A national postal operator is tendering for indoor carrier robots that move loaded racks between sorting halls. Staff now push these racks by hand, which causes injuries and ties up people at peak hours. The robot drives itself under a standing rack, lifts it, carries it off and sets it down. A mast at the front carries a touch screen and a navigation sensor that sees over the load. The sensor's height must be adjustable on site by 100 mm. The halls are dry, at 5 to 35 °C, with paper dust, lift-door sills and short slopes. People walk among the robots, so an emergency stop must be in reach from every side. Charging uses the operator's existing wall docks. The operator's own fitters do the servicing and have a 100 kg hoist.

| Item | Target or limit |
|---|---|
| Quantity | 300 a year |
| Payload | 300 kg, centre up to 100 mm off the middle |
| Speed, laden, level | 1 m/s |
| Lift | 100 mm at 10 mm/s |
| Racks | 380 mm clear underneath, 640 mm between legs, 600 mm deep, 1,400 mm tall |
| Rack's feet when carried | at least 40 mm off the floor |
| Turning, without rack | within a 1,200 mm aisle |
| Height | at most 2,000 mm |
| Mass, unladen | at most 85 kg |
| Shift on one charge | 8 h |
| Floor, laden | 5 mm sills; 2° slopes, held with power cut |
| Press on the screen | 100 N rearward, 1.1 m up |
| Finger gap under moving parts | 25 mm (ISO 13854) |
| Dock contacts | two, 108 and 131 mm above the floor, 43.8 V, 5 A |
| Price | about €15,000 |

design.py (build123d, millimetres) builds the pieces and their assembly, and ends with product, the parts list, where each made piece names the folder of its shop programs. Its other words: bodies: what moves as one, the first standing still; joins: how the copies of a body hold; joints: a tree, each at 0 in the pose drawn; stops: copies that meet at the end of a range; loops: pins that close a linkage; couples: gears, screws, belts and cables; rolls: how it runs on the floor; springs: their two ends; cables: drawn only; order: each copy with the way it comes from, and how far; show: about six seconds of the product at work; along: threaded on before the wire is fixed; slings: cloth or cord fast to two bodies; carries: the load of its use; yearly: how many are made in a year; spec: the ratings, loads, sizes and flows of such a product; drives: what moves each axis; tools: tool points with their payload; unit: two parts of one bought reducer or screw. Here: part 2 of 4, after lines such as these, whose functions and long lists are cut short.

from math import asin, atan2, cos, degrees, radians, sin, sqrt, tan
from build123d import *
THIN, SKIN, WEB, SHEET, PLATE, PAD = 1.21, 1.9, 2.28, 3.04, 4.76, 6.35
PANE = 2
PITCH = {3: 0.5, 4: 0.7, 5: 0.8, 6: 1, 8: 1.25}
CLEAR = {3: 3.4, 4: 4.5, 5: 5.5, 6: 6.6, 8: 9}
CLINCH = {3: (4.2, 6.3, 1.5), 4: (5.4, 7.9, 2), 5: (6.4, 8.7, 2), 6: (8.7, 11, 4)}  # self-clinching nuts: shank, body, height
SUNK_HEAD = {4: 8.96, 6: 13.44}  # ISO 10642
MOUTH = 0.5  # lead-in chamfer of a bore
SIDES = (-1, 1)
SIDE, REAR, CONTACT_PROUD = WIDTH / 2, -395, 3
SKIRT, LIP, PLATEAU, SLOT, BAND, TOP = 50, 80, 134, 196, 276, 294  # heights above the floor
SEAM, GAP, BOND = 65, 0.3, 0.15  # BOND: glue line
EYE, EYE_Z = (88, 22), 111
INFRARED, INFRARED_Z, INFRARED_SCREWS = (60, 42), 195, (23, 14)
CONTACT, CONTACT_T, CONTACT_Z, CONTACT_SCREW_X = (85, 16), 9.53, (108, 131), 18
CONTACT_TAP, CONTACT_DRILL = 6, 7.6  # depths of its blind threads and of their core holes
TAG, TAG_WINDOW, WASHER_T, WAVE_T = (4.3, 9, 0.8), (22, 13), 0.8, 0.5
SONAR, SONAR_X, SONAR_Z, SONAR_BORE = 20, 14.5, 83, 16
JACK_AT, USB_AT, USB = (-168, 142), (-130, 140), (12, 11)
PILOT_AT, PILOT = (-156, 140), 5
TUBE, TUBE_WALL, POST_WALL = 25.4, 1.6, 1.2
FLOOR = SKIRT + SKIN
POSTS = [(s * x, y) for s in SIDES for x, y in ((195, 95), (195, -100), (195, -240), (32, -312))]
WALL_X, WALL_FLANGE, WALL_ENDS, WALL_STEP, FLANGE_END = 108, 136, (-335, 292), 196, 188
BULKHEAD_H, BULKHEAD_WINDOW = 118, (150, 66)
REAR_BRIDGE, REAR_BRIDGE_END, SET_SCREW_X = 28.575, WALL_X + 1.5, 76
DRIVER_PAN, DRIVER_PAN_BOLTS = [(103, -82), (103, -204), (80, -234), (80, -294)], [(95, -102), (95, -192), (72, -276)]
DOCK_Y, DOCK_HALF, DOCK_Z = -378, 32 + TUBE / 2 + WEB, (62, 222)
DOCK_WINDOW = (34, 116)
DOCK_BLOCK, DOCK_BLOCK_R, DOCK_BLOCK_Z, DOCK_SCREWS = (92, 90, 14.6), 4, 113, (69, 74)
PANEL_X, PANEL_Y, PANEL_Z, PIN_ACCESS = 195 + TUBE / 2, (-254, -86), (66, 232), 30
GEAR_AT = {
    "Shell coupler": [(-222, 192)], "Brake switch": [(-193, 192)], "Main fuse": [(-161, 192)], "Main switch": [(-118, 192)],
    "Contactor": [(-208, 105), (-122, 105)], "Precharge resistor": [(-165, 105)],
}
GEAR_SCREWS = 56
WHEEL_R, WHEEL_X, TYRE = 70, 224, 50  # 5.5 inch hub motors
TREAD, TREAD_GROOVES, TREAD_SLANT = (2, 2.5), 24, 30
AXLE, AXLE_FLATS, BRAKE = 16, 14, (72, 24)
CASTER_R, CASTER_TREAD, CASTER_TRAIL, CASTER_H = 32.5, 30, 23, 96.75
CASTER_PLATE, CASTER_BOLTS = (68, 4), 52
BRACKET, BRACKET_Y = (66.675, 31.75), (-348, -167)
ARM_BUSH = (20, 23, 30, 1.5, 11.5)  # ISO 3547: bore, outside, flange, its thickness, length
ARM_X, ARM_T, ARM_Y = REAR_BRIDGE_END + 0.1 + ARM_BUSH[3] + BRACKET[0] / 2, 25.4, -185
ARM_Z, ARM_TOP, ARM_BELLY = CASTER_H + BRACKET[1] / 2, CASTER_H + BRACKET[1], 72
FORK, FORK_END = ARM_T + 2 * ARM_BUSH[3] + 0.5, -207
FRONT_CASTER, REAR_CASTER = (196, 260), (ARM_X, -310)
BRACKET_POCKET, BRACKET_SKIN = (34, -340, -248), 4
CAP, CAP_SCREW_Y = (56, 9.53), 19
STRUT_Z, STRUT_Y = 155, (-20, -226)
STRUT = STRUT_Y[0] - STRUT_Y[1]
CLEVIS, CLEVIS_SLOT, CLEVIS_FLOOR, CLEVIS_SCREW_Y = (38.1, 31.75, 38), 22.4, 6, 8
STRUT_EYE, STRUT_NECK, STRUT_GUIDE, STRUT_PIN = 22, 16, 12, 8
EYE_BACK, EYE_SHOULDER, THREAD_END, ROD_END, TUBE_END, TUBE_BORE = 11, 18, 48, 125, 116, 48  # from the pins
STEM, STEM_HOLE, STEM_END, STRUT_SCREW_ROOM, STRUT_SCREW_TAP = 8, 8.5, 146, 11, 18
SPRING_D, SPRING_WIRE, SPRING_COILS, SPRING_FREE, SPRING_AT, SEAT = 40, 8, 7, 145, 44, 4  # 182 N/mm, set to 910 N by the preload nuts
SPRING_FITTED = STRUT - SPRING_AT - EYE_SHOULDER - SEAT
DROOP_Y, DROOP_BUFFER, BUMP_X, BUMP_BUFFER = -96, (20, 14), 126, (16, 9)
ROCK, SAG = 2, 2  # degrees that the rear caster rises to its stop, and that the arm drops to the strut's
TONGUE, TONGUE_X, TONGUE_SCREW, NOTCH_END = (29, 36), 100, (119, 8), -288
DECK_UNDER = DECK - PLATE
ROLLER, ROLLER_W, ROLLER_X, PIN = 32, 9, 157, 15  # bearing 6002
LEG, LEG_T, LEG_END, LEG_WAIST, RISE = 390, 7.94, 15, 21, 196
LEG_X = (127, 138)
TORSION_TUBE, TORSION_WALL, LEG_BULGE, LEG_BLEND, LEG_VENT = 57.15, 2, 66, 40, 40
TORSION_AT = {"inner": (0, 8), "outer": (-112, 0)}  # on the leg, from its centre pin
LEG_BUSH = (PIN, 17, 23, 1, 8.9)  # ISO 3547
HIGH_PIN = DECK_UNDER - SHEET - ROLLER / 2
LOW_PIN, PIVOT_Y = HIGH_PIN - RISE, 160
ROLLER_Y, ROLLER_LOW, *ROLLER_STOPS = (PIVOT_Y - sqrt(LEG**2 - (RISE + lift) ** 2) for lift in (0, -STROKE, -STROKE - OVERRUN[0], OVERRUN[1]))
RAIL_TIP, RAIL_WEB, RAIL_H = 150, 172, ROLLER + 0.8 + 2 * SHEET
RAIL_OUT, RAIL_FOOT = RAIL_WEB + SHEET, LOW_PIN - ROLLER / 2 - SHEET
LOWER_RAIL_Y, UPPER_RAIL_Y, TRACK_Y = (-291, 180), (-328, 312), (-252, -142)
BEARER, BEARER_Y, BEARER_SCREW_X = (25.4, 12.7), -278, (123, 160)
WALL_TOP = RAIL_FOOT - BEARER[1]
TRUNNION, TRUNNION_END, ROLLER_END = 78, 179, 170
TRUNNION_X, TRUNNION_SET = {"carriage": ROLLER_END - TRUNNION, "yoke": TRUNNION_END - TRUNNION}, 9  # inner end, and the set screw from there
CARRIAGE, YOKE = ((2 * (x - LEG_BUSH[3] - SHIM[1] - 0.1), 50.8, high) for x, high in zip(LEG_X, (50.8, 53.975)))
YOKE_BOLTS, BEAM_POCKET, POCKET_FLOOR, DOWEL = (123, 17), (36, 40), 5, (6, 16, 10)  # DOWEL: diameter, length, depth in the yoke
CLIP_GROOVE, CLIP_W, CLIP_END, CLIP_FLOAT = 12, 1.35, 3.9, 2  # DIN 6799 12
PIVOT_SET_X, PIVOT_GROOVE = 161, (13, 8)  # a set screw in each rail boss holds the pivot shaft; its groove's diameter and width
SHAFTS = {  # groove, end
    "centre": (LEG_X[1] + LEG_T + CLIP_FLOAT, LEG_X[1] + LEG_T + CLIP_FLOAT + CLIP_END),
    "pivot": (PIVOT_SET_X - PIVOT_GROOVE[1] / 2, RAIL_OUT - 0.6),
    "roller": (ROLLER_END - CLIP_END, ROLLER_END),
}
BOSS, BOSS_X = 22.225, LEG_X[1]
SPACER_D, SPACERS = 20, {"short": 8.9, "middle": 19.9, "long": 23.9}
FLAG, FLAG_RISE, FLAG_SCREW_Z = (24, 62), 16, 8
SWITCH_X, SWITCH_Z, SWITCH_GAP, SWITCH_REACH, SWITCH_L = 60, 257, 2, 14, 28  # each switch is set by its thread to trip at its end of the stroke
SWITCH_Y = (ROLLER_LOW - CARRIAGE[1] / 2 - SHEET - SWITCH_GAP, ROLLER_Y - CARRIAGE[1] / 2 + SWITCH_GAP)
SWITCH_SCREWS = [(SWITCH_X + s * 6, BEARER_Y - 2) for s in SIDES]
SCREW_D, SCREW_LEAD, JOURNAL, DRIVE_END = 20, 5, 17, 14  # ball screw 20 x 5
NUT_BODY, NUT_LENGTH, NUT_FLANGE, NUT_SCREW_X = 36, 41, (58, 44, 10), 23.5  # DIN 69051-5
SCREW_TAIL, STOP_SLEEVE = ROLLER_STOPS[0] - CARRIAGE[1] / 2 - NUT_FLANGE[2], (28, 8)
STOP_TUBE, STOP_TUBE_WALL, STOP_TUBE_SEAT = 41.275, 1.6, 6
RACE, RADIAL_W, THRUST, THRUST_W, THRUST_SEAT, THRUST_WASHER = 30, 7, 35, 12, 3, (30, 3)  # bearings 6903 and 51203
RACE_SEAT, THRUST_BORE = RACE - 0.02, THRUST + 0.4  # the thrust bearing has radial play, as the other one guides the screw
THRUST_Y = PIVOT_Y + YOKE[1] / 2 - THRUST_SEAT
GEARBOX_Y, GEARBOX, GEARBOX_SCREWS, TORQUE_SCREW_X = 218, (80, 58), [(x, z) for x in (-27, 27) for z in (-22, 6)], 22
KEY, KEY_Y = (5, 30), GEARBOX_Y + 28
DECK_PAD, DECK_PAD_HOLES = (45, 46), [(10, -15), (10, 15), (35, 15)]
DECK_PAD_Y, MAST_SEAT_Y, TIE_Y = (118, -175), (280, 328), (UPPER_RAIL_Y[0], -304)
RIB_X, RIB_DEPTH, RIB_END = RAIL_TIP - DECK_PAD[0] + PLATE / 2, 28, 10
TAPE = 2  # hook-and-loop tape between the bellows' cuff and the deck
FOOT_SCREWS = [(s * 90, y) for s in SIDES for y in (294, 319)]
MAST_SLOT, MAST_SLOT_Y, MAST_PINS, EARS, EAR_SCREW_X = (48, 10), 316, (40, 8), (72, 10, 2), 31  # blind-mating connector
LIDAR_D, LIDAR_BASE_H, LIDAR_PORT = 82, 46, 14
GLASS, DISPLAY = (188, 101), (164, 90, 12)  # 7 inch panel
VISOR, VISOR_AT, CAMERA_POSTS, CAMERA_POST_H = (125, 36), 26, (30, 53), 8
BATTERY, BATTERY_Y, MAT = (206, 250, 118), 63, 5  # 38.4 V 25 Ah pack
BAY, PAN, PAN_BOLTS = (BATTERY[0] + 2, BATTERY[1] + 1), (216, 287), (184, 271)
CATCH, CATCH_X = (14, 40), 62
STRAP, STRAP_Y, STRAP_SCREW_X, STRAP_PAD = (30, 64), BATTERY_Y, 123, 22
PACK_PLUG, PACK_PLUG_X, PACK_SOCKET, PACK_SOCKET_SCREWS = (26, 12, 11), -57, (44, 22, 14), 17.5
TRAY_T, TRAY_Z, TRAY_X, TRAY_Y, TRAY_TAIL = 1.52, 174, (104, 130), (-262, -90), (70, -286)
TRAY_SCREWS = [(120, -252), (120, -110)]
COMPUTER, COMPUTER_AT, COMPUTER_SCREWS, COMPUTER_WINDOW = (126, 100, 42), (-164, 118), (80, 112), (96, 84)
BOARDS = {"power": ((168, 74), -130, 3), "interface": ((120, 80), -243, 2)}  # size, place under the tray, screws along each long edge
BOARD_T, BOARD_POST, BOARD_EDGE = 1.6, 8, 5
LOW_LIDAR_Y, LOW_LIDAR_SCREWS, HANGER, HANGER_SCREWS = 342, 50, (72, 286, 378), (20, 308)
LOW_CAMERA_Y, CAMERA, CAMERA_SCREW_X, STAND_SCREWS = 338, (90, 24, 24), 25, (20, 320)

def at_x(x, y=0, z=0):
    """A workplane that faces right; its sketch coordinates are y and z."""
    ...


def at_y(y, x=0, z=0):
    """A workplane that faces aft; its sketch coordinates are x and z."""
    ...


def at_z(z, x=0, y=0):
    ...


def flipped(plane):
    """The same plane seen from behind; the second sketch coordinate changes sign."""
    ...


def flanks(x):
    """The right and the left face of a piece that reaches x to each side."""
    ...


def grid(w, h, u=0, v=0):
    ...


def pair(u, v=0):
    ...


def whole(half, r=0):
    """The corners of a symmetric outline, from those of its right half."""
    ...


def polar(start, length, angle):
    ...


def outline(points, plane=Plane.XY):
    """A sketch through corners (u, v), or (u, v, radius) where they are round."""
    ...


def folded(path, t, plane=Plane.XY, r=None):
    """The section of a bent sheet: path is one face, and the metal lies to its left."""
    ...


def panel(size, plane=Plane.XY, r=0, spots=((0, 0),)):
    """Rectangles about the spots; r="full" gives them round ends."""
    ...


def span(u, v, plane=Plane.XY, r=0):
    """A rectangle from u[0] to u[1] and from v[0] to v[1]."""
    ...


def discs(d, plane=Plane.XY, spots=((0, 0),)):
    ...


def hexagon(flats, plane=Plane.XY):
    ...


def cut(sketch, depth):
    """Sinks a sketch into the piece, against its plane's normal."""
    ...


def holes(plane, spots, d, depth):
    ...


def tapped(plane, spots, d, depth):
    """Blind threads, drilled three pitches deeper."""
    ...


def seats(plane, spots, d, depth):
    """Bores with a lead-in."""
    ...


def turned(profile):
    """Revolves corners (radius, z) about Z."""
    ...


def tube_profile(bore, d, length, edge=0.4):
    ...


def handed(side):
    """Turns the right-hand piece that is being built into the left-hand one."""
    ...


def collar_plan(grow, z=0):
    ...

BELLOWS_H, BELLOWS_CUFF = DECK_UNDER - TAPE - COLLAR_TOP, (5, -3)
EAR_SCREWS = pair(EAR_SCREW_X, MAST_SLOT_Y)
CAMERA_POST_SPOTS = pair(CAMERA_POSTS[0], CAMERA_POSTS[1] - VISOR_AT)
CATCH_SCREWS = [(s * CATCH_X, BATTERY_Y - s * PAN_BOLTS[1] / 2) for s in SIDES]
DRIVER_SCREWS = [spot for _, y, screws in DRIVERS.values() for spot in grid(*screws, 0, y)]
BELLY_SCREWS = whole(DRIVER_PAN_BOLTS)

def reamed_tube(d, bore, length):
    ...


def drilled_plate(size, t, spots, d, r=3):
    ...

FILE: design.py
DOCK_NUTS = grid(*DOCK_SCREWS, 0, DOCK_BLOCK_Z), pair(INFRARED_SCREWS[0], INFRARED_Z + INFRARED_SCREWS[1])


def make_dock_bracket():
    """Channel on the two middle posts, for contacts, sonar and infrared receiver."""
    face, reach = at_y(0, z=-DOCK_Z[0]), POSTS[3][1] - DOCK_Y
    with BuildPart() as p:
        extrude(folded([(-DOCK_HALF, reach), (-DOCK_HALF, 0), (DOCK_HALF, 0), (DOCK_HALF, reach)], WEB), DOCK_Z[1] - DOCK_Z[0])
        cut(span((-26, 26), (SONAR_Z - 12, CONTACT_Z[1] + 12), face, 5), WEB)
        cut(panel(DOCK_WINDOW, at_x(DOCK_HALF), 10, [((reach - TUBE / 2) / 2, (DOCK_Z[1] - DOCK_Z[0]) / 2)]), 2 * DOCK_HALF)
        holes(face, [(0, INFRARED_Z - 8)], 14, WEB)
        holes(face, DOCK_NUTS[0], CLINCH[4][0], WEB)
        holes(face, DOCK_NUTS[1], CLINCH[3][0], WEB)
    return p.part


GEAR_NUTS = [(y, z + s * GEAR_SCREWS / 2) for spots in GEAR_AT.values() for y, z in spots for s in SIDES]
COMPUTER_NUTS = grid(*COMPUTER_SCREWS, *COMPUTER_AT)


def make_service_panel():
    """Carries the switchgear behind the hatch"""
    with BuildPart() as p:
        extrude(span(PANEL_Y, PANEL_Z, r=4), THIN)
        holes(at_z(THIN), GEAR_NUTS, CLINCH[4][0], THIN)
        holes(at_z(THIN), [(ARM_Y, ARM_Z)], PIN_ACCESS, THIN)
    return p.part


def make_computer_panel():
    """Carries the computer just inside the right flank"""
    with BuildPart() as p:
        extrude(panel((PANEL_Y[1] - PANEL_Y[0], COMPUTER_SCREWS[1] + 14), r=4, spots=[(sum(PANEL_Y) / 2, COMPUTER_AT[1])]), THIN)
        holes(at_z(THIN), COMPUTER_NUTS, CLINCH[4][0], THIN)
        cut(panel(COMPUTER_WINDOW, at_z(THIN), 10, [COMPUTER_AT]), THIN)
    return p.part


def make_bulkhead():
    """Braces the walls sideways under the yoke, and stops the battery in front"""
    with BuildPart() as p:
        extrude(panel((2 * (WALL_X - WEB), BULKHEAD_H)), WEB)
        cut(panel(BULKHEAD_WINDOW, at_z(WEB), 20), WEB)
    return p.part


def make_battery_stop():
    with BuildPart() as p:
        extrude(folded([(0, 24), (0, 0), (16, 0)], WEB, Plane.YZ), 50, both=True)
    return p.part


# ---------------------------------------------------------------- suspension

# On each side, wheel arm and pivot bracket swing on one pin, and the strut's spring presses drive wheel and rear caster down.
# A tongue on the bracket lies in a notch of the chassis wall, so that the body stands on its four casters. Empty, the tongue is on the
# notch's floor and the wheel has 250 N. A payload lifts it to the notch's roof, which winds the spring on to 330 N at the wheel.

FORK_R, FORK_MOUTH, TAP_DEPTH, DEEP_TAP = 7, 1, 14, 18
LUG_TAPS = [[(0, y + s * CLEVIS_SCREW_Y) for s in SIDES] for y in STRUT_Y]
TONGUE_TAPS = [(TONGUE_SCREW[0] - ARM_X, REAR_CASTER[1] + s * TONGUE_SCREW[1]) for s in SIDES]
FORK_LEAD = [(0, BRACKET_Y[1] - FORK / 2 - FORK_MOUTH), *pair(FORK / 2 + FORK_MOUTH + 16, BRACKET_Y[1] + 16)[::-1]]


def bracket_pocket(plane):
    width, aft, fore = BRACKET_POCKET
    return span((-width / 2, width / 2), (aft - ARM_Y, fore - ARM_Y), plane, 8)


def make_pivot_bracket():
    """The rocker's rear half: it forks the arm, and carries the spring's rear lug and the rear caster. Origin on the pivot."""
    w, h = BRACKET[0] / 2, BRACKET[1] / 2
    top, under = at_z(h, y=-ARM_Y), flipped(at_z(-h, y=REAR_CASTER[1] - ARM_Y))
    with BuildPart() as p:
        extrude(span((-w, w), BRACKET_Y, top), -2 * h)
        cut(span((-FORK / 2, FORK / 2), (FORK_END, 0), top, FORK_R), 2 * h)
        cut(outline(FORK_LEAD, top), 2 * h)
        cut(bracket_pocket(at_z(h - BRACKET_SKIN)), 2 * h)
        for flank in flanks(w):
            seats(flank, [(0, 0)], ARM_BUSH[1], w)
        tapped(top, LUG_TAPS[1], 8, DEEP_TAP)
        tapped(top, whole(TONGUE_TAPS), 6, TAP_DEPTH)  # on both edges, for either side
        tapped(under, grid(CASTER_BOLTS, CASTER_BOLTS), 6, TAP_DEPTH)
    return p.part


def make_rocker_stop():
    """The tongue. Origin between its screws"""
    tip = TONGUE_X - TONGUE_SCREW[0]
    with BuildPart() as p:
        extrude(span((tip, tip + TONGUE[0]), (-TONGUE[1] / 2, TONGUE[1] / 2), r=2), PAD)
        holes(at_z(PAD), [(0, s * TONGUE_SCREW[1]) for s in SIDES], CLEAR[6], PAD)
    return p.part


ARM_BOSS, ARM_NOSE, ARM_SOLE = BRACKET[1] / 2, 30, WHEEL_R - AXLE_FLATS / 2 + GAP
ARM_FACE = at_x(ARM_T / 2, -ARM_Y, -ARM_Z)
ARM_OUTLINE = [(ARM_Y - ARM_BOSS, ARM_TOP, ARM_BOSS - 1), (ARM_Y - ARM_BOSS, CASTER_H, ARM_BOSS - 1), (ARM_Y + 25, CASTER_H, 10), (DROOP_Y - 14, ARM_BELLY, 10), (-45, ARM_BELLY, 10),
               (-ARM_NOSE, ARM_SOLE, 2), (ARM_NOSE, ARM_SOLE, 3), (ARM_NOSE, 98, 10), (2, ARM_TOP, 6)]
ARM_WINDOW = (-112, -42), (86, 114), ARM_FACE, 8
ARM_TOOLING = [(-140, 108), (4, 104)]  # the blank is screwed down here
AXLE_NOTCH = (-AXLE / 2 - 0.7, AXLE / 2 + 0.7), (ARM_SOLE - 10, WHEEL_R + AXLE_FLATS / 2), ARM_FACE, 4.8


def make_wheel_arm():
    """The rocker's front half. Origin on the pivot."""
    with BuildPart() as p:
        extrude(outline(ARM_OUTLINE, ARM_FACE), -ARM_T)
        cut(span(*ARM_WINDOW), ARM_T)
        cut(span(*AXLE_NOTCH), ARM_T)
        for flank in flanks(ARM_T / 2):
            seats(flank, [(0, 0)], ARM_BUSH[1], ARM_T)
        holes(ARM_FACE, ARM_TOOLING, CLEAR[6], ARM_T)
        tapped(at_z(ARM_TOP - ARM_Z, y=-ARM_Y), LUG_TAPS[0], 8, DEEP_TAP)
        tapped(flipped(at_z(ARM_SOLE - ARM_Z, y=-ARM_Y)), [(0, s * CAP_SCREW_Y) for s in SIDES], 8, DEEP_TAP)
    return p.part


def make_axle_cap():
    return drilled_plate((ARM_T, CAP[0]), CAP[1], [(0, s * CAP_SCREW_Y) for s in SIDES], CLEAR[8])


def make_spring_lug():
    top = at_z(CLEVIS[2])
    with BuildPart() as p:
        extrude(panel(CLEVIS), CLEVIS[2])
        cut(panel((CLEVIS_SLOT, CLEVIS[1]), top), CLEVIS[2] - CLEVIS_FLOOR)
        holes(top, [(0, s * CLEVIS_SCREW_Y) for s in SIDES], CLEAR[8], CLEVIS[2])
        for flank, up in zip(flanks(CLEVIS[0] / 2), (1, -1)):
            seats(flank, [(0, up * (STRUT_Z - ARM_TOP))], STRUT_PIN, CLEVIS[0] / 2)
    return p.part


STRUT_EYES = [Vector(y - ARM_Y, STRUT_Z - ARM_Z) for y in STRUT_Y]


def strut_travel(angle):
    """How far the strut closes as the arm rises against the bracket."""
    return STRUT - (STRUT_EYES[0].rotate(Axis.Z, angle) - STRUT_EYES[1]).length


STRUT_SCREW_SEAT = STRUT - STEM_END - strut_travel(-SAG)
EYE_PROFILE = [(0, -EYE_BACK), (STRUT_EYE / 2 - 1, -EYE_BACK), (STRUT_EYE / 2, 1 - EYE_BACK), (STRUT_EYE / 2, EYE_SHOULDER - 0.5), (STRUT_EYE / 2 - 0.5, EYE_SHOULDER)]
GUIDE_R, GUIDE_DRILL, RELIEF = STRUT_GUIDE / 2 - 0.03, (STRUT_GUIDE - 0.3, TUBE_BORE + 1), (6.9, 3)


NECK_R = STRUT_NECK / 2
ROD_PROFILE = EYE_PROFILE + [(RELIEF[0], EYE_SHOULDER), (RELIEF[0], EYE_SHOULDER + RELIEF[1]), (NECK_R, EYE_SHOULDER + RELIEF[1]), (NECK_R, THREAD_END - 1), (NECK_R - 1, THREAD_END),
                             (GUIDE_R, THREAD_END, 0.4), (GUIDE_R, ROD_END - 1), (GUIDE_R - 1, ROD_END), (STEM / 2, ROD_END, 0.4), (STEM / 2, STEM_END), (0, STEM_END)]
GUIDE_PROFILE = EYE_PROFILE + [(NECK_R, EYE_SHOULDER, 0.4), (NECK_R, TUBE_END - 0.5), (NECK_R - 0.5, TUBE_END), (0, TUBE_END)]


def make_strut_rod():
    """Eye, M16x1.5 for the preload nuts, guide shank, and the stem on which the stop screw is tightened. Origin on the eye's pin."""
    with BuildPart() as p:
        turned(ROD_PROFILE)
        tapped(at_z(STEM_END), [(0, 0)], 6, STRUT_SCREW_TAP)
        holes(at_x(STRUT_EYE), [(0, 0)], STRUT_PIN, 2 * STRUT_EYE)
    return p.part


def make_strut_tube():
    """A screw through its eye holds the strut together on the bench; on the floor its head stands off its seat, as the arm's lower stop. Origin on the eye's pin."""
    back = flipped(at_z(-EYE_BACK))
    with BuildPart() as p:
        turned(GUIDE_PROFILE)
        seats(at_z(TUBE_END), [(0, 0)], STRUT_GUIDE, TUBE_BORE)
        holes(at_z(TUBE_END), [(0, 0)], *GUIDE_DRILL)
        holes(back, [(0, 0)], STRUT_SCREW_ROOM, EYE_BACK + STRUT_SCREW_SEAT)
        holes(back, [(0, 0)], STEM_HOLE, TUBE_END)
        holes(at_x(STRUT_EYE), [(0, 0)], STRUT_PIN, 2 * STRUT_EYE)
    return p.part


SEAT_BORE, SEAT_SPIGOT, SEAT_H = 16.5, SPRING_D - 2 * SPRING_WIRE - 1, 9
SEAT_PROFILE = [(SEAT_BORE / 2, 0), (SPRING_D / 2, 0), (SPRING_D / 2, SEAT - 0.5), (SPRING_D / 2 - 0.5, SEAT), (SEAT_SPIGOT / 2, SEAT, 0.4), (SEAT_SPIGOT / 2, SEAT_H - 1),
                (SEAT_SPIGOT / 2 - 1, SEAT_H), (SEAT_BORE / 2, SEAT_H)]


def make_spring_seat():
    with BuildPart() as p:
        turned(SEAT_PROFILE)
    return p.part


def make_spring():
    with BuildPart() as p:
        extrude(discs(SPRING_D), SPRING_FITTED)
        holes(at_z(SPRING_FITTED), [(0, 0)], SPRING_D - 2 * SPRING_WIRE, SPRING_FITTED)
    return p.part


STRUT_CLIP = (6, 0.75, CLEVIS[0] + 0.8)  # DIN 6799 6: groove, width, place
STRUT_PIN_END, STRUT_PIN_HEAD, STRUT_PIN_R = CLEVIS[0] + 4.2, (12, 2.5), STRUT_PIN / 2 - 0.025


def grooved_end(r, groove, start, width, end, edge):
    """The end of a pin, with the groove that retains it."""
    return [(r, start), (groove / 2, start), (groove / 2, start + width), (r, start + width), (r, end - edge), (r - edge, end), (0, end)]


STRUT_PIN_PROFILE = [(0, -STRUT_PIN_HEAD[1]), (STRUT_PIN_HEAD[0] / 2, -STRUT_PIN_HEAD[1]), (STRUT_PIN_HEAD[0] / 2, 0), (STRUT_PIN_R, 0),
                     *grooved_end(STRUT_PIN_R, STRUT_CLIP[0], STRUT_CLIP[2], STRUT_CLIP[1], STRUT_PIN_END, 0.5)]


def make_strut_pin():
    with BuildPart() as p:
        turned(STRUT_PIN_PROFILE)
    return p.part


PIN_EDGE, ARM_PIN_R, ARM_PIN, ARM_PIN_HEAD = 0.8, ARM_BUSH[0] / 2 - 0.02, 115, (25, 3)
ARM_PIN_X = ARM_X + BRACKET[0] / 2 + ARM_BUSH[3] + 0.1
SET_GROOVE = (ARM_PIN_R - 1, ARM_PIN_X - SET_SCREW_X - 5, ARM_PIN_X - SET_SCREW_X + 5)  # radius, from, to
ARM_PIN_PROFILE = [(0, -ARM_PIN_HEAD[1]), (ARM_PIN_HEAD[0] / 2, -ARM_PIN_HEAD[1]), (ARM_PIN_HEAD[0] / 2, 0), (ARM_PIN_R, 0),
                   *grooved_end(ARM_PIN_R, 2 * SET_GROOVE[0], SET_GROOVE[1], SET_GROOVE[2] - SET_GROOVE[1], ARM_PIN, PIN_EDGE)]


def make_arm_pin():
    """It is pushed home, and a set screw in its wide groove keeps it in the rear bridge. Origin under the head."""
    with BuildPart() as p:
        turned(ARM_PIN_PROFILE)
    return p.part


# ---------------------------------------------------------------- scissor lift

# Each pair of legs is welded to a torsion tube and then reamed in line. The two frames keep the deck level under a load
# that stands off centre, and the inner one guides the carriage in yaw and sideways, so that the nut only pulls.

RUN_R = PIN / 2 - 0.02
LEG_HOLES = [(-LEG / 2, 0), (0, 0), (LEG / 2, 0)]
SHAFT_HOLE = {"inner": LEG_HOLES[1], "outer": LEG_HOLES[0]}  # the other two take bushes
TORSION_L = {kind: 2 * x for kind, x in zip(TORSION_AT, LEG_X)}


def make_leg(kind):
    end, bulge = LEG / 2 + LEG_END, TORSION_AT[kind]
    half = [(end, -LEG_END, LEG_END - 1), (end, LEG_END, LEG_END - 1), (0, LEG_WAIST, 300)]
    with BuildSketch() as blank:
        add(outline(half + [(-x, -y, r) for x, y, r in half]))
        add(discs(LEG_BULGE, spots=[bulge]))
        fillet([v for v in blank.vertices() if abs((Vector(v) - Vector(bulge)).length - LEG_BULGE / 2) < 0.001 and abs(v.Y) > LEG_END], LEG_BLEND)
    with BuildPart() as p:
        extrude(blank.sketch, LEG_T)
        for face in (at_z(LEG_T), flipped(Plane.XY)):
            seats(face, [spot for spot in LEG_HOLES if spot != SHAFT_HOLE[kind]], LEG_BUSH[1], LEG_T)
            seats(face, [SHAFT_HOLE[kind]], PIN, LEG_T)
        if kind == "outer":
            holes(at_z(LEG_T), [bulge], LEG_VENT, LEG_T)
    return p.part


def make_torsion_tube(kind):
    return ring(TORSION_TUBE - 2 * TORSION_WALL, TORSION_TUBE, TORSION_L[kind])


def shaft_profile(kind):
    groove, end = SHAFTS[kind]
    d, width = PIVOT_GROOVE if kind == "pivot" else (CLIP_GROOVE, CLIP_W)
    half = grooved_end(RUN_R, d, groove, width, end, PIN_EDGE)
    return [(r, -z) for r, z in half[::-1]] + half


def make_shaft(kind):
    with BuildPart() as p:
        turned(shaft_profile(kind))
    return p.part


TRUNNION_GROOVE = (RUN_R - 1, TRUNNION_SET - 3.1, TRUNNION_SET + 3.1)  # radius, from, to
TRUNNION_PROFILE = [(0, 0), (RUN_R - PIN_EDGE, 0), (RUN_R, PIN_EDGE), *grooved_end(RUN_R, 2 * TRUNNION_GROOVE[0], TRUNNION_GROOVE[1], TRUNNION_GROOVE[2] - TRUNNION_GROOVE[1], 0, 0)[:4],
                    *grooved_end(RUN_R, CLIP_GROOVE, TRUNNION - CLIP_END, CLIP_W, TRUNNION, PIN_EDGE)]


def make_trunnion():
    """Goes through a leg into the yoke or the carriage, where a set screw in its groove holds it. Origin on its inner end."""
    with BuildPart() as p:
        turned(TRUNNION_PROFILE)
    return p.part


BOSS_SCREW_PLANE = at_x(BOSS / 2, z=PIVOT_SET_X - BOSS_X)


def make_rail_boss():
    """Welded inside an upper rail and reamed with it; the pivot shaft bears in it from the leg to the web, and its set screw points down."""
    with BuildPart() as p:
        add(reamed_tube(BOSS, PIN, RAIL_WEB - BOSS_X))
        holes(BOSS_SCREW_PLANE, [(0, 0)], 6, BOSS / 2)
    return p.part


def spacer_profile(kind):
    return tube_profile(PIN + 0.5, SPACER_D, SPACERS[kind])


def make_spacer(kind):
    with BuildPart() as p:
        turned(spacer_profile(kind))
    return p.part


STOP_SLEEVE_PROFILE = tube_profile(CLEAR[8], *STOP_SLEEVE)
STOP_TUBE_Y = CARRIAGE[1] / 2 - STOP_TUBE_SEAT
STOP_TUBE_L = PIVOT_Y - YOKE[1] / 2 - ROLLER_STOPS[1] - STOP_TUBE_Y


def make_stop_sleeve():
    """Lower stop: on the screw's tail it meets the nut, so that the stalled drive loads no roller or pin."""
    with BuildPart() as p:
        turned(STOP_SLEEVE_PROFILE)
    return p.part


def make_stop_tube():
    """Upper stop, between carriage and yoke in line with the screw, which it also covers."""
    return ring(STOP_TUBE - 2 * STOP_TUBE_WALL, STOP_TUBE, STOP_TUBE_L)


def beam_pockets(kind, plane):
    """They reach the trunnions' inner ends, so that these can be pushed out."""
    (inner, width), outer = BEAM_POCKET, TRUNNION_X[kind]
    return panel((outer - inner, width), plane, 8, pair((inner + outer) / 2))


TRUNNION_SCREWS = {kind: pair(x + TRUNNION_SET) for kind, x in TRUNNION_X.items()}
FLAG_SCREWS = [(SWITCH_X, s * FLAG_SCREW_Z) for s in SIDES]
YOKE_TOP = WALL_TOP + YOKE[2] - LOW_PIN
YOKE_BORE, TUBE_SEAT = 22, STOP_TUBE + 0.1
YOKE_HOLES = grid(2 * YOKE_BOLTS[0], 2 * YOKE_BOLTS[1])


def make_yoke():
    """Fixed cross beam: it takes the screw's pull and carries the outer legs. Origin on the pivot's axis."""
    top, aft, fore = at_z(YOKE_TOP), at_y(-YOKE[1] / 2), flipped(at_y(YOKE[1] / 2))
    with BuildPart() as p:
        extrude(panel(YOKE, top), -YOKE[2])
        cut(beam_pockets("yoke", top), YOKE[2] - POCKET_FLOOR)
        holes(top, TRUNNION_SCREWS["yoke"], 6, YOKE_TOP)
        holes(top, YOKE_HOLES, CLEAR[6], YOKE[2])
        tapped(top, pair(TORQUE_SCREW_X), 6, TAP_DEPTH)
        holes(aft, [(0, 0)], YOKE_BORE, YOKE[1])
        seats(aft, [(0, 0)], RACE_SEAT, RADIAL_W)
        seats(fore, [(0, 0)], THRUST_BORE, THRUST_SEAT)
        seats(flipped(at_z(YOKE_TOP - YOKE[2])), pair(YOKE_BOLTS[0]), DOWEL[0], DOWEL[2] + 1)
        for end in flanks(YOKE[0] / 2):
            seats(end, [(0, 0)], PIN, YOKE[0] / 2 - TRUNNION_X["yoke"])
    return p.part


def make_carriage():
    """Rolling cross beam with the screw's nut; it carries the inner legs."""
    top, aft, fore = at_z(CARRIAGE[2] / 2), at_y(-CARRIAGE[1] / 2), flipped(at_y(CARRIAGE[1] / 2))
    with BuildPart() as p:
        extrude(panel(CARRIAGE, top), -CARRIAGE[2])
        cut(beam_pockets("carriage", top), CARRIAGE[2] - POCKET_FLOOR)
        holes(top, TRUNNION_SCREWS["carriage"], 6, CARRIAGE[2] / 2)
        seats(aft, [(0, 0)], NUT_BODY, CARRIAGE[1])
        seats(fore, [(0, 0)], TUBE_SEAT, STOP_TUBE_SEAT)
        tapped(aft, pair(NUT_SCREW_X), 6, TAP_DEPTH)
        holes(aft, FLAG_SCREWS, 4, CARRIAGE[1] / 2)
        for end in flanks(CARRIAGE[0] / 2):
            seats(end, [(0, 0)], PIN, CARRIAGE[0] / 2 - TRUNNION_X["carriage"])
    return p.part


def rail(foot, reach, top_flange, bottom_flange):
    """Adds a channel that opens to the left: its web is at x = 0 and each flange has a length of its own."""
    tip, middle = RAIL_TIP - RAIL_OUT, foot + RAIL_H / 2
    extrude(span(reach, (foot + 2 * SHEET + 2, foot + RAIL_H - 2 * SHEET - 2), at_x(0)), -SHEET)
    for aft, fore in top_flange:
        extrude(folded([(0, middle), (0, foot + RAIL_H), (tip, foot + RAIL_H)], SHEET, at_y(fore)), fore - aft)
    for aft, fore in bottom_flange:
        extrude(folded([(tip, foot), (0, foot), (0, middle)], SHEET, at_y(fore)), fore - aft)


def make_lower_rail(side):
    """Track of the carriage's roller; z = 0 is the pins' axis."""
    foot = RAIL_FOOT - LOW_PIN
    with BuildPart() as p:
        rail(foot, LOWER_RAIL_Y, [TRACK_Y], [LOWER_RAIL_Y])
        holes(at_x(0), [(PIVOT_Y, 0)], PIN, SHEET)
        holes(at_z(foot + RAIL_H, -RAIL_OUT), [(BEARER_SCREW_X[1], BEARER_Y)], CLEAR[6], RAIL_H)
        handed(side)
    return p.part


def make_upper_rail(side):
    """Carries the deck; its lower flange keeps the roller captive."""
    with BuildPart() as p:
        rail(DECK_UNDER - HIGH_PIN - RAIL_H, UPPER_RAIL_Y, [UPPER_RAIL_Y], [(TRACK_Y[0], ROLLER_Y + 12)])
        holes(at_x(0), [(PIVOT_Y, 0)], PIN, SHEET)
        handed(side)
    return p.part


BEARER_HOLES = [pair(x) for x in BEARER_SCREW_X]

def make_rail_bearer():
    with BuildPart() as p:
        extrude(panel((2 * RAIL_OUT, BEARER[0]), r=3), BEARER[1])
        holes(at_z(BEARER[1]), BEARER_HOLES[0], CLEAR[6], BEARER[1])
        holes(at_z(BEARER[1]), BEARER_HOLES[1], 6, BEARER[1])
        holes(at_z(BEARER[1], y=-BEARER_Y), SWITCH_SCREWS, 4, BEARER[1])
    return p.part


def make_switch_flag():
    """Steel target on the carriage, which comes face on to each limit switch: 0.25 a millimetre of lift below, 0.6 above."""
    with BuildPart() as p:
        extrude(panel(FLAG, r=3, spots=[(0, FLAG_RISE)]), SHEET)
        holes(at_z(SHEET, -SWITCH_X), FLAG_SCREWS, CLEAR[4], SHEET)
    return p.part


def make_switch_bracket():
    """Stands on the rail bearer and reaches over the carriage, with a switch in each cheek (M8x1)."""
    aft, fore, roof = SWITCH_Y[0] - SWITCH_REACH, SWITCH_Y[1] + SWITCH_REACH, SWITCH_Z + 15
    frame = at_x(0, -BEARER_Y, -RAIL_FOOT)
    with BuildPart() as p:
        extrude(folded([(BEARER_Y - 10, RAIL_FOOT), (aft, RAIL_FOOT), (aft, roof), (fore, roof), (fore, SWITCH_Z - 8)], SHEET, frame), FLAG[0] / 2, both=True)
        holes(at_y(0, z=-RAIL_FOOT), [(0, SWITCH_Z)], 8, fore + SHEET - BEARER_Y)
        holes(at_z(SHEET, -SWITCH_X, -BEARER_Y), SWITCH_SCREWS, CLEAR[4], SHEET)
    return p.part


def make_torque_arm():
    """Keeps the shaft-mounted gearmotor from turning. Origin on the screw's axis, at the gearbox's face."""
    top = YOKE_TOP + SHEET
    with BuildPart() as p:
        extrude(folded([(0, -32), (0, top), (PIVOT_Y - GEARBOX_Y - 12, top)], SHEET, Plane.YZ), GEARBOX[0] / 2, both=True)
        holes(at_y(-SHEET), [(0, 0)], HOLLOW_SHAFT + 4, SHEET)
        holes(at_y(-SHEET), GEARBOX_SCREWS, CLEAR[6], SHEET)
        holes(at_z(top), pair(TORQUE_SCREW_X, PIVOT_Y - GEARBOX_Y), CLEAR[6], SHEET)
    return p.part


def make_deck_pad():
    with BuildPart() as p:
        extrude(span((0, DECK_PAD[0]), (-DECK_PAD[1] / 2, DECK_PAD[1] / 2)), PAD / 2, both=True)
        holes(at_z(PAD / 2), DECK_PAD_HOLES, 6, PAD)
    return p.part


def make_mast_seat():
    aft, fore = MAST_SEAT_Y
    with BuildPart() as p:
        extrude(span((-RAIL_TIP, RAIL_TIP), (0, fore - aft)), PAD)
        holes(at_z(PAD, y=-aft), FOOT_SCREWS, 6, PAD)
        holes(at_z(PAD, y=-aft), EAR_SCREWS, 3, PAD)
        cut(span((-MAST_SLOT[0] / 2, MAST_SLOT[0] / 2), (MAST_SLOT_Y - 16, fore + 10), at_z(PAD, y=-aft), 6), PAD)
    return p.part


def make_mast_rib():
    """Ties the mast's seat to a front deck pad, so that a push on the mast doesn't twist the seat; its top is y = 0."""
    aft, fore = DECK_PAD_Y[0] - DECK_PAD[1] / 2, UPPER_RAIL_Y[1]
    with BuildPart() as p:
        extrude(outline([(aft, 0), (aft, -RIB_END), (PIVOT_Y - 15, -RIB_DEPTH), (MAST_SEAT_Y[0] - 10, -RIB_DEPTH), (fore, -RIB_END), (fore, 0)]), PLATE / 2, both=True)
        holes(at_z(PLATE / 2), [(PIVOT_Y, HIGH_PIN - DECK_UNDER + PAD)], PIN + 2, PLATE)
    return p.part


def make_deck_tie():
    with BuildPart() as p:
        extrude(span((-RAIL_TIP, RAIL_TIP), (0, TIE_Y[1] - TIE_Y[0])), SHEET)
    return p.part


# ---------------------------------------------------------------- holders of the electrics

def make_battery_pan():
    """Closes the bay from below, and lifts the battery off its catches into socket and strap"""
    with BuildPart() as p:
        add(drilled_plate(PAN, SHEET, grid(*PAN_BOLTS), CLEAR[5], 12))
        cut(panel((CATCH[0] + 2, 2 * CATCH[1] - CATCH[0] + 2), at_z(SHEET, y=-BATTERY_Y), "full", CATCH_SCREWS), SHEET)
    return p.part


def make_battery_catch():
    """Holds the battery while the pan is off; it turns aside on its slackened screw, the origin"""
    with BuildPart() as p:
        extrude(panel(CATCH, r="full", spots=[(0, (CATCH[1] - CATCH[0]) / 2)]), SHEET)
        holes(at_z(SHEET), [(0, 0)], CLEAR[5], SHEET)
    return p.part


def make_battery_mat():
    with BuildPart() as p:
        extrude(panel((BATTERY[0] - 4, BATTERY[1] - 4), r=5), MAT)
    return p.part


def make_strap_pad():
    """Foam, squeezed by 30 % between strap and battery"""
    with BuildPart() as p:
        extrude(panel(STRAP[::-1], r=3), -STRAP_PAD)
    return p.part


STRAP_SOCKET_SCREWS = [(PACK_PLUG_X + s * PACK_SOCKET_SCREWS, 0) for s in SIDES]


def make_battery_strap():
    """Carries the socket that the battery plugs into"""
    with BuildPart() as p:
        add(drilled_plate((2 * WALL_FLANGE, STRAP[0]), SHEET, pair(STRAP_SCREW_X), CLEAR[5], 4))
        holes(at_z(SHEET), STRAP_SOCKET_SCREWS, CLEAR[3], SHEET)
    return p.part


def make_driver_pan():
    """Carries and cools both drivers, and closes the belly: with it down, every board, fuse, plug and set screw is in reach from below"""
    with BuildPart() as p:
        extrude(outline(whole(DRIVER_PAN, 8)), SHEET)
        holes(at_z(SHEET), BELLY_SCREWS, CLEAR[5], SHEET)
        holes(at_z(SHEET), DRIVER_SCREWS, CLINCH[4][0], SHEET)
    return p.part


BOARD_SCREWS = {name: [((w - 2 * BOARD_EDGE) * (k / (n - 1) - 0.5), s * (h / 2 - BOARD_EDGE)) for k in range(n) for s in SIDES] for name, ((w, h), _, n) in BOARDS.items()}
BOARD_POSTS = [(x, y + BOARDS[name][1]) for name, spots in BOARD_SCREWS.items() for x, y in spots]


def make_board_tray():
    """Hangs between the walls. The boards hang face down under it, out of the way of the screw's grease."""
    (side, flange), (aft, fore), (tail, end), high = TRAY_X, TRAY_Y, TRAY_TAIL, WALL_TOP - TRAY_Z
    with BuildPart() as p:
        extrude(folded([(-flange, high), (-side, high), (-side, 0), (side, 0), (side, high), (flange, high)], TRAY_T, at_y(fore)), fore - aft)
        extrude(span((-tail, tail), (end, aft + 10), r=4), TRAY_T)
        holes(at_z(high + TRAY_T), whole(TRAY_SCREWS), CLEAR[4], TRAY_T)
        holes(at_z(TRAY_T), BOARD_POSTS, CLINCH[3][0], TRAY_T)
    return p.part


def make_board(name):
    with BuildPart() as p:
        extrude(panel(BOARDS[name][0]), BOARD_T)
        holes(at_z(BOARD_T), BOARD_SCREWS[name], 3.2, BOARD_T)
    return p.part


def make_lidar_hanger():
    """Hangs the low lidar from the top plate; its foot closes the notch in the ceiling."""
    width, aft, fore = HANGER
    with BuildPart() as p:
        extrude(folded([(HANGER_SCREWS[1] + 12, TOP - SLOT), (aft, TOP - SLOT), (aft, 0), (fore, 0)], SHEET, at_x(0, -LOW_LIDAR_Y)), width / 2, both=True)
        holes(at_z(TOP - SLOT, y=-LOW_LIDAR_Y), pair(*HANGER_SCREWS), CLINCH[4][0], SHEET)
        holes(at_z(SHEET), grid(LOW_LIDAR_SCREWS, LOW_LIDAR_SCREWS), CLEAR[4], SHEET)
    return p.part


def make_camera_stand():
    with BuildPart() as p:
        extrude(folded([(-30, 0), (0, 0), (0, EYE_Z - FLOOR + 10)], SKIN, Plane.YZ), 35, both=True)
        holes(at_z(SKIN, y=-LOW_CAMERA_Y), pair(*STAND_SCREWS), CLEAR[4], SKIN)
        holes(at_y(-SKIN), pair(CAMERA_SCREW_X, EYE_Z - FLOOR), CLEAR[3], SKIN)
        holes(at_y(-SKIN), [(0, EYE_Z - FLOOR - 4)], 16, SKIN)
    return p.part


CONTACT_SEAT = DOCK_Y - REAR + CONTACT_PROUD - CONTACT_T
CONTACT_SPOTS = [(0, z - DOCK_BLOCK_Z) for z in CONTACT_Z]
CONTACT_SCREWS = [(s * CONTACT_SCREW_X, v) for _, v in CONTACT_SPOTS for s in SIDES]
SONAR_SPOTS, DOCK_SINK = pair(SONAR_X, SONAR_Z - DOCK_BLOCK_Z), (8, 4.6)


CONTACT_POCKETS = (CONTACT[0] + 0.4, CONTACT[1] + 0.4), at_z(DOCK_BLOCK[2]), "full", CONTACT_SPOTS


def make_contact_block():
    """Insulates the charging strips and holds the two sonar transducers. Each strip's tag lies in a window, straight on the brass."""
    t = DOCK_BLOCK[2]
    with BuildPart() as p:
        extrude(panel(DOCK_BLOCK, r=DOCK_BLOCK_R), t)
        cut(panel(*CONTACT_POCKETS), t - CONTACT_SEAT)
        cut(panel(TAG_WINDOW, at_z(t), "full", CONTACT_SPOTS), t)
        holes(at_z(t), CONTACT_SCREWS + grid(*DOCK_SCREWS), CLEAR[4], t)
        holes(at_z(t), grid(*DOCK_SCREWS), *DOCK_SINK)
        holes(at_z(t), SONAR_SPOTS, SONAR_BORE, t)
    return p.part


def make_contact():
    back, spots = flipped(Plane.XY), [(0, 0), *pair(CONTACT_SCREW_X)]
    with BuildPart() as p:
        extrude(panel(CONTACT, r="full"), CONTACT_T)
        holes(back, spots, 4, CONTACT_TAP)
        holes(back, spots, 4 - PITCH[4], CONTACT_DRILL)
    return p.part


# ---------------------------------------------------------------- standard parts

SOCKET_KEY = {3: 2.5, 4: 3, 5: 4, 6: 5, 8: 6}


def screw(d, length, head, key):
    """Head corners (radius, z) on a shank that points down."""
    with BuildPart() as p:
        turned([(0, -length), (d / 2 - 0.1 * d, -length), (d / 2, 0.1 * d - length), *head, (0, head[-1][1])])
        cut(hexagon(key, at_z(head[-1][1])), 0.4 * d)
    return p.part


def cap_screw(d, length):
    """ISO 4762"""
    r = {3: 5.5, 4: 7, 5: 8.5, 6: 10, 8: 13}[d] / 2
    return screw(d, length, [(d / 2, 0), (r, 0), (r, 0.9 * d), (0.9 * r, d)], SOCKET_KEY[d])


def button_screw(d, length):
    """ISO 7380"""
    r, h = {3: 5.7, 4: 7.6, 5: 9.5, 6: 10.5}[d] / 2, 0.55 * d
    return screw(d, length, [(d / 2, 0), (r, 0), (r, 0.15 * h), (0.9 * r, 0.4 * h), (0.45 * r, h)], {3: 2, 4: 2.5, 5: 3, 6: 4}[d])


def sunk_screw(d, length):
    """ISO 10642"""
    return screw(d, length, [(d / 2, (d - SUNK_HEAD[d]) / 2), (SUNK_HEAD[d] / 2, 0)], {4: 2.5, 6: 4}[d])


def set_screw(length):
    """ISO 4026 M6"""
    return screw(6, length, [(3, 0)], 3)


def nut(d, flats, height):
    with BuildPart() as p:
        extrude(hexagon(flats), height)
        holes(at_z(height), [(0, 0)], d, height)
    return p.part


def ring(bore, d, height):
    with BuildPart() as p:
        turned([(bore / 2, 0), (d / 2, 0), (d / 2, height), (bore / 2, height)])
    return p.part


def dowel(d, length):
    """ISO 2338"""
    with BuildPart() as p:
        turned(tube_profile(0, d, length, 0.1 * d))
    return p.part


def flanged_bush(bore, d, flange, t, length):
    """Wrapped bush with a dry-running lining, as it lies when pressed in; the flange's back is z = 0."""
    r, end = d / 2 + 0.02, length - t
    with BuildPart() as p:
        turned([(bore / 2 + MOUTH, -t), (flange / 2, -t), (flange / 2, 0), (r, 0), (r, end - 0.4), (r - 0.4, end), (bore / 2 + 0.3, end), (bore / 2, end - 0.3), (bore / 2, MOUTH - t)])
    return p.part


def clinch_nut(d):
    shank, body, height = CLINCH[d]
    with BuildPart() as p:
        turned([(d / 2, -0.9), (shank / 2, -0.9), (shank / 2, 0), (body / 2, 0), (body / 2, height), (d / 2, height)])
    return p.part


def e_clip(groove, d, t):
    """DIN 6799"""
    with BuildPart() as p:
        extrude(discs(d), t)
        holes(at_z(t), [(0, 0)], groove, t)
        cut(span((0, d), (-0.32 * groove, 0.32 * groove), at_z(t)), t)
    return p.part


def cuff_tape():
    with BuildPart() as p:
        extrude(collar_plan(BELLOWS_CUFF[0]), -TAPE)
        cut(collar_plan(BELLOWS_CUFF[1]), TAPE)
    return p.part


def edge_trim(size):
    """Lines the window in a wall that a motor's lead passes."""
    w, h = size
    with BuildPart() as p:
        extrude(panel((w + 5, h + 5), r=12), WEB / 2 + 0.8, both=True)
        extrude(panel((w + 6, h + 6)), WEB / 2, both=True, mode=Mode.SUBTRACT)
        extrude(panel(size, r=10), WEB / 2, both=True)
        extrude(panel((w - 3, h - 3), r=8.5), WEB, both=True, mode=Mode.SUBTRACT)
    return p.part


def grommet():
    a, b = LIDAR_PORT / 2, LIDAR_PORT / 2 + 2
    with BuildPart() as p:
        turned([(4, -1.5), (b, -1.5), (b, 0), (a, 0), (a, SKIN), (b, SKIN), (b, SKIN + 1.5), (4, SKIN + 1.5)])
    return p.part


def buffer(d, height):
    with BuildPart() as p:
        turned([(0, 0), (d / 2, 0), (0.42 * d, -height), (0, -height)])
    return p.part


# ---------------------------------------------------------------- bought units, as their cases and mounting faces

HUB_BACK, HUB_SCREWS = -39, [polar((0, 0), 52, 60 * k) for k in range(6)]
AXLE_END, AXLE_SHOULDER = ARM_X - ARM_T / 2 - 2 - WHEEL_X, ARM_X + ARM_T / 2 - WHEEL_X


def make_hub_stator():
    """Axle, brake housing and stator; z points outboard from the tyre's middle."""
    brake = HUB_BACK - 1
    with BuildPart() as p:
        turned([(4, AXLE_END), (AXLE / 2, AXLE_END), (AXLE / 2, AXLE_SHOULDER), (11, AXLE_SHOULDER), (11, brake - BRAKE[1]), (BRAKE[0] / 2, brake - BRAKE[1], 2), (BRAKE[0] / 2, brake), (11, brake),
                (11, -28), (20, -28), (20, -16), (50, -16), (50, 16), (20, 16), (20, 24), (11, 24), (11, 30), (0, 30), (0, -20), (4, -20)])
        cut(panel((AXLE, 4), at_z(AXLE_SHOULDER), 0, [(0, s * (AXLE_FLATS / 2 + 2)) for s in SIDES]), AXLE_SHOULDER - AXLE_END)
    return p.part


def make_hub_rotor():
    """Magnet drum with both end shields."""
    with BuildPart() as p:
        turned([(11.03, HUB_BACK), (24, HUB_BACK), (30, -33), (57, -30), (60, -26), (60, 26), (57, 31), (28, 33), (25, 30), (18, 30), (16, 37), (0, 38), (0, 31), (11.03, 31),
                (11.03, 24.1), (50.6, 24.1), (50.6, -24), (24, -24), (24, -28.1), (11.03, -28.1)])
        holes(at_z(33), HUB_SCREWS, 6, 4)
    return p.part


def make_tyre():
    with BuildPart() as p:
        turned([(60, -TYRE / 2), (WHEEL_R, -TYRE / 2, 7), (WHEEL_R, TYRE / 2, 7), (60, TYRE / 2)])
        with PolarLocations(WHEEL_R, TREAD_GROOVES):
            Box(2 * TREAD[1], TREAD[0], 2 * TYRE, rotation=(TREAD_SLANT, 0, 0), mode=Mode.SUBTRACT)
    return p.part


RACEWAY, KINGPIN = 24, 14
CROWN = CASTER_H - CASTER_PLATE[1] - 8


def make_caster_plate():
    """Top plate, raceway and king pin; z = 0 is the floor."""
    with BuildPart() as p:
        extrude(panel((CASTER_PLATE[0],) * 2, at_z(CASTER_H), 6), -CASTER_PLATE[1])
        turned([(0, CROWN - 7), (12, CROWN - 7), (12, CROWN - 4.05), (KINGPIN / 2, CROWN - 4.05), (KINGPIN / 2, CROWN), (RACEWAY, CROWN), (RACEWAY, CASTER_H), (0, CASTER_H)])
        holes(at_z(CASTER_H), grid(CASTER_BOLTS, CASTER_BOLTS), CLEAR[6], CASTER_PLATE[1])
    return p.part


def make_caster_fork():
    inside = CASTER_TREAD / 2 + 0.1
    with BuildPart() as p:
        extrude(discs(2 * RACEWAY, at_z(CROWN)), -4)
        for x in (-inside - 2.5, inside):
            extrude(outline([(15, CROWN - 1), (-20, CROWN - 1), (-CASTER_TRAIL - 12, CASTER_R - 10, 8), (-CASTER_TRAIL + 8, CASTER_R - 10, 8)], at_x(x)), 2.5)
        extrude(discs(8, at_x(0), [(-CASTER_TRAIL, CASTER_R)]), inside + 5, both=True)
        holes(at_z(CROWN), [(0, 0)], KINGPIN + 0.06, 4)
    return p.part


def make_caster_wheel():
    half = CASTER_TREAD / 2
    with BuildPart() as p:
        turned([(4.03, -half), (CASTER_R, -half, 13), (CASTER_R, half, 13), (4.03, half)])
    return p.part


SCREW_SHOULDER, LOCK_Y = PIVOT_Y - YOKE[1] / 2, THRUST_Y + THRUST_W + THRUST_WASHER[1]
TAIL_TAP = 20


def make_lead_screw():
    """Ball screw with machined ends; z is the robot's y."""
    with BuildPart() as p:
        turned([(0, SCREW_TAIL), (SCREW_D / 2 - 1, SCREW_TAIL), (SCREW_D / 2, SCREW_TAIL + 1), (SCREW_D / 2, SCREW_SHOULDER), (JOURNAL / 2, SCREW_SHOULDER), (JOURNAL / 2, LOCK_Y - 2),
                (8, LOCK_Y - 2), (8, LOCK_Y + 17), (DRIVE_END / 2, LOCK_Y + 17), (DRIVE_END / 2, KEY_Y + 23), (DRIVE_END / 2 - 1, KEY_Y + 24), (0, KEY_Y + 24)])
        cut(panel(KEY, at_y(-DRIVE_END / 2), "full", [(0, KEY_Y)]), 3)
        tapped(flipped(at_z(SCREW_TAIL)), [(0, 0)], 8, TAIL_TAP)
    return p.part


def make_lead_nut():
    d, flats, t = NUT_FLANGE
    with BuildPart() as p:
        extrude(discs(d), -t)
        extrude(panel((d, flats)), -t, mode=Mode.INTERSECT)
        turned([(0, 0), (NUT_BODY / 2 - 0.02, 0), (NUT_BODY / 2 - 0.02, NUT_LENGTH - 1), (NUT_BODY / 2 - 1, NUT_LENGTH), (0, NUT_LENGTH)])
        holes(at_z(NUT_LENGTH), [(0, 0)], SCREW_D + 0.1, NUT_LENGTH + t)
        holes(Plane.XY, pair(NUT_SCREW_X), CLEAR[6], t)
    return p.part


def make_key():
    """DIN 6885 A 5 x 5 x 30"""
    with BuildPart() as p:
        extrude(panel(KEY, r="full"), KEY[0])
    return p.part


WORM_Z, HOLLOW_SHAFT = 32, 25


def make_gearmotor():
    """Worm gearbox with the motor and its brake across it; a hexagon socket in the motor's tail winds it by hand. Origin on the output's axis, at the mounting face."""
    face, middle = at_y(0), GEARBOX[1] / 2
    with BuildPart() as p:
        extrude(span((-GEARBOX[0] / 2, GEARBOX[0] / 2), (-36, WORM_Z + 29), face, 10), -GEARBOX[1])
        extrude(panel((57, 57), at_x(GEARBOX[0] / 2 - 12), 7, [(middle, WORM_Z)]), 127)
        extrude(discs(54, at_x(GEARBOX[0] / 2 + 115), [(middle, WORM_Z)]), 46)
        cut(hexagon(6, at_x(GEARBOX[0] / 2 + 161, middle, WORM_Z)), 10)
        holes(face, [(0, 0)], HOLLOW_SHAFT + 0.06, GEARBOX[1])
        holes(at_y(8), [(0, 0)], 52.2, GEARBOX[1] - 16)
        holes(face, GEARBOX_SCREWS, 6, 7.5)
    return p.part


def make_worm_wheel():
    """Hollow output shaft, bore 14 with a 5 keyway."""
    end = GEARBOX[1]
    with BuildPart() as p:
        turned([(DRIVE_END / 2, 0), (HOLLOW_SHAFT / 2, 0), (HOLLOW_SHAFT / 2, 8.05), (26, 8.05), (26, end - 8.05), (HOLLOW_SHAFT / 2, end - 8.05), (HOLLOW_SHAFT / 2, end), (DRIVE_END / 2, end)])
        cut(span((-KEY[0] / 2, KEY[0] / 2), (-DRIVE_END / 2 - 2.3, 0), at_z(end)), end)
    return p.part


def barrel(profile):
    with BuildPart() as p:
        turned([(0, profile[0][1]), *profile, (0, profile[-1][1])])
    return p.part


def make_stop_button(thread, head, height, length):
    """Mushroom stop; the panel's face is z = 0."""
    return barrel([(thread / 2 - 1, -length), (thread / 2 - 1, -12), (thread / 2, -12), (thread / 2, 0), (thread / 2 + 3, 0), (thread / 2 + 3, height - 10), (head / 2, height - 10), (head / 2, height, 4)])


def make_push_button(height):
    return barrel([(8.5, -22), (8.5, -12), (9.5, -12), (9.5, 0), (11.5, 0), (11, height / 2), (8.5, height / 2), (8.5, height, 0.4 * height)])


def make_pilot_lamp():
    return barrel([(PILOT / 2, -14), (PILOT / 2, 0), (PILOT / 2 + 0.6, 0), (PILOT / 2, 1)])


def make_limit_switch():
    """M8 inductive switch; its face is z = 0."""
    return barrel([(4, 0), (4, 24), (3, 24), (3, SWITCH_L)])


def make_sonar():
    return barrel([(SONAR_BORE / 2 - 0.03, -16), (SONAR_BORE / 2 - 0.03, 0), (SONAR / 2, 0), (SONAR / 2, 2.6, 1)])


def make_jack():
    with BuildPart() as p:
        turned([(0, -13), (3.25, -13), (3.25, -8), (4, -8), (4, 0), (5, 0), (5, 2), (2.8, 2), (2.8, -7), (0, -7)])
    return p.part


def make_usb_socket():
    with BuildPart() as p:
        extrude(panel((USB[0] + 2, USB[1] + 2), r=1), 0.8)
        extrude(panel((USB[0] - 0.1, USB[1] - 0.1)), -18)
        cut(panel((8.5, 8), at_z(0.8)), 9)
    return p.part


def make_infrared():
    thick = DOCK_Y - REAR - 5
    with BuildPart() as p:
        extrude(panel((INFRARED[0] - 5, INFRARED[1] - 2)), thick)
        cut(panel((10, 13), at_z(thick), 0, pair(*INFRARED_SCREWS)), thick - 4)
        holes(at_z(4), pair(*INFRARED_SCREWS), CLEAR[3], 4)
    return p.part


def block(size, r=3):
    with BuildPart() as p:
        extrude(panel(size, r=r), size[2])
    return p.part


def module(size, screws, d, fins=0):
    """A cased unit on a 2 mm base plate with screw holes."""
    with BuildPart() as p:
        extrude(panel(size, r=2), size[2])
        extrude(panel([max(size[k], 2 * max(s[k] for s in screws) + 9) for k in (0, 1)], r=2), 2)
        holes(at_z(2), screws, CLEAR[d], 2)
        if fins:
            cut(panel((4, size[1] - 30), at_z(size[2]), 0, [(8 * (k - (fins - 1) / 2), 0) for k in range(fins)]), 8)
    return p.part


GEAR_SIZES = {"Shell coupler": (30, 44, 36), "Brake switch": (22, 44, 30), "Main fuse": (36, 44, 30), "Main switch": (44, 44, 34), "Contactor": (44, 44, 48), "Precharge resistor": (16, 44, 16)}


def gear(size):
    """A unit on the service panel."""
    return module(size, [(0, s * GEAR_SCREWS / 2) for s in SIDES], 4)


def make_switch(name):
    """A unit with a knob."""
    width, _, high = GEAR_SIZES[name]
    with BuildPart() as p:
        add(gear(GEAR_SIZES[name]))
        extrude(panel((width - 6, 10), at_z(high), "full"), 16)
    return p.part


def make_mast_plug():
    """z = 0 is the underside of the mast's foot."""
    with BuildPart() as p:
        extrude(panel((MAST_SLOT[0] - 0.4, MAST_SLOT[1] - 0.4), r="full"), 12)
        extrude(panel(EARS, r="full"), -EARS[2])
        extrude(panel(MAST_PINS, r=2), -12.5)
        chamfer(p.edges().group_by(Axis.Z)[0], 1)
        holes(Plane.XY, pair(EAR_SCREW_X), CLEAR[3], EARS[2])
    return p.part


def plug_room(size, plane, depth):
    """Sinks the cavity for a plug of that size, with a funnel."""
    cut(panel((size[0] + 0.4, size[1] + 0.4), plane, 2), depth)
    loft([panel((size[0] + 3.4, size[1] + 3.4), plane, 3.5), panel((size[0] + 0.4, size[1] + 0.4), plane.offset(-1.5), 2)], mode=Mode.SUBTRACT)


DECK_SOCKET = (46, 14, 5.5)


def make_deck_socket():
    """z = 0 is the underside of the mast's seat."""
    with BuildPart() as p:
        extrude(panel(DECK_SOCKET, r=2), DECK_SOCKET[2], both=True)
        extrude(panel(EARS, r="full"), -EARS[2])
        plug_room(MAST_PINS, at_z(DECK_SOCKET[2]), 8)
        holes(Plane.XY, pair(EAR_SCREW_X), CLEAR[3], EARS[2])
    return p.part


def make_battery_socket():
    """z = 0 is the underside of the strap."""
    with BuildPart() as p:
        extrude(panel(PACK_SOCKET, r=2), -PACK_SOCKET[2])
        plug_room(PACK_PLUG, flipped(at_z(-PACK_SOCKET[2])), PACK_PLUG[2])
        holes(Plane.XY, pair(PACK_SOCKET_SCREWS), 3, 8)
    return p.part


def make_display():
    with BuildPart() as p:
        extrude(panel(GLASS, r=5), PANE)
        extrude(panel(DISPLAY, r=7), -DISPLAY[2])
    return p.part


def make_low_camera():
    with BuildPart() as p:
        extrude(panel(CAMERA, r=5), CAMERA[2])
        holes(flipped(Plane.XY), pair(CAMERA_SCREW_X), 3, 6)
        holes(at_z(CAMERA[2]), [(-28, 0), (0, 0), (28, 0)], 10, 1)
    return p.part


def make_head_camera():
    """In the visor's frame; a tab reaches up to the two posts."""
    tab = at_z(-CAMERA_POST_H)
    with BuildPart() as p:
        extrude(panel(CAMERA, at_z(-PANE - 0.5), 5), -CAMERA[2])
        extrude(span((-36, 36), (0, CAMERA_POST_SPOTS[0][1] + 4), tab, 2), -2)
        holes(tab, CAMERA_POST_SPOTS, CLEAR[3], 2)
    return p.part


LOW_LIDAR_H = SLOT - PLATEAU - 3


def make_low_lidar():
    """It hangs head down; z = 0 is its base."""
    with BuildPart() as p:
        extrude(panel((68, 68), r=5), -16)
        turned([(0, 0), (28, 0), (28, -16), (26, -LOW_LIDAR_H, 3), (0, -LOW_LIDAR_H)])
        extrude(span((-31, 31), (-52, -30), r=3), -LOW_LIDAR_H)
        holes(Plane.XY, grid(LOW_LIDAR_SCREWS, LOW_LIDAR_SCREWS), 4, 7)
    return p.part
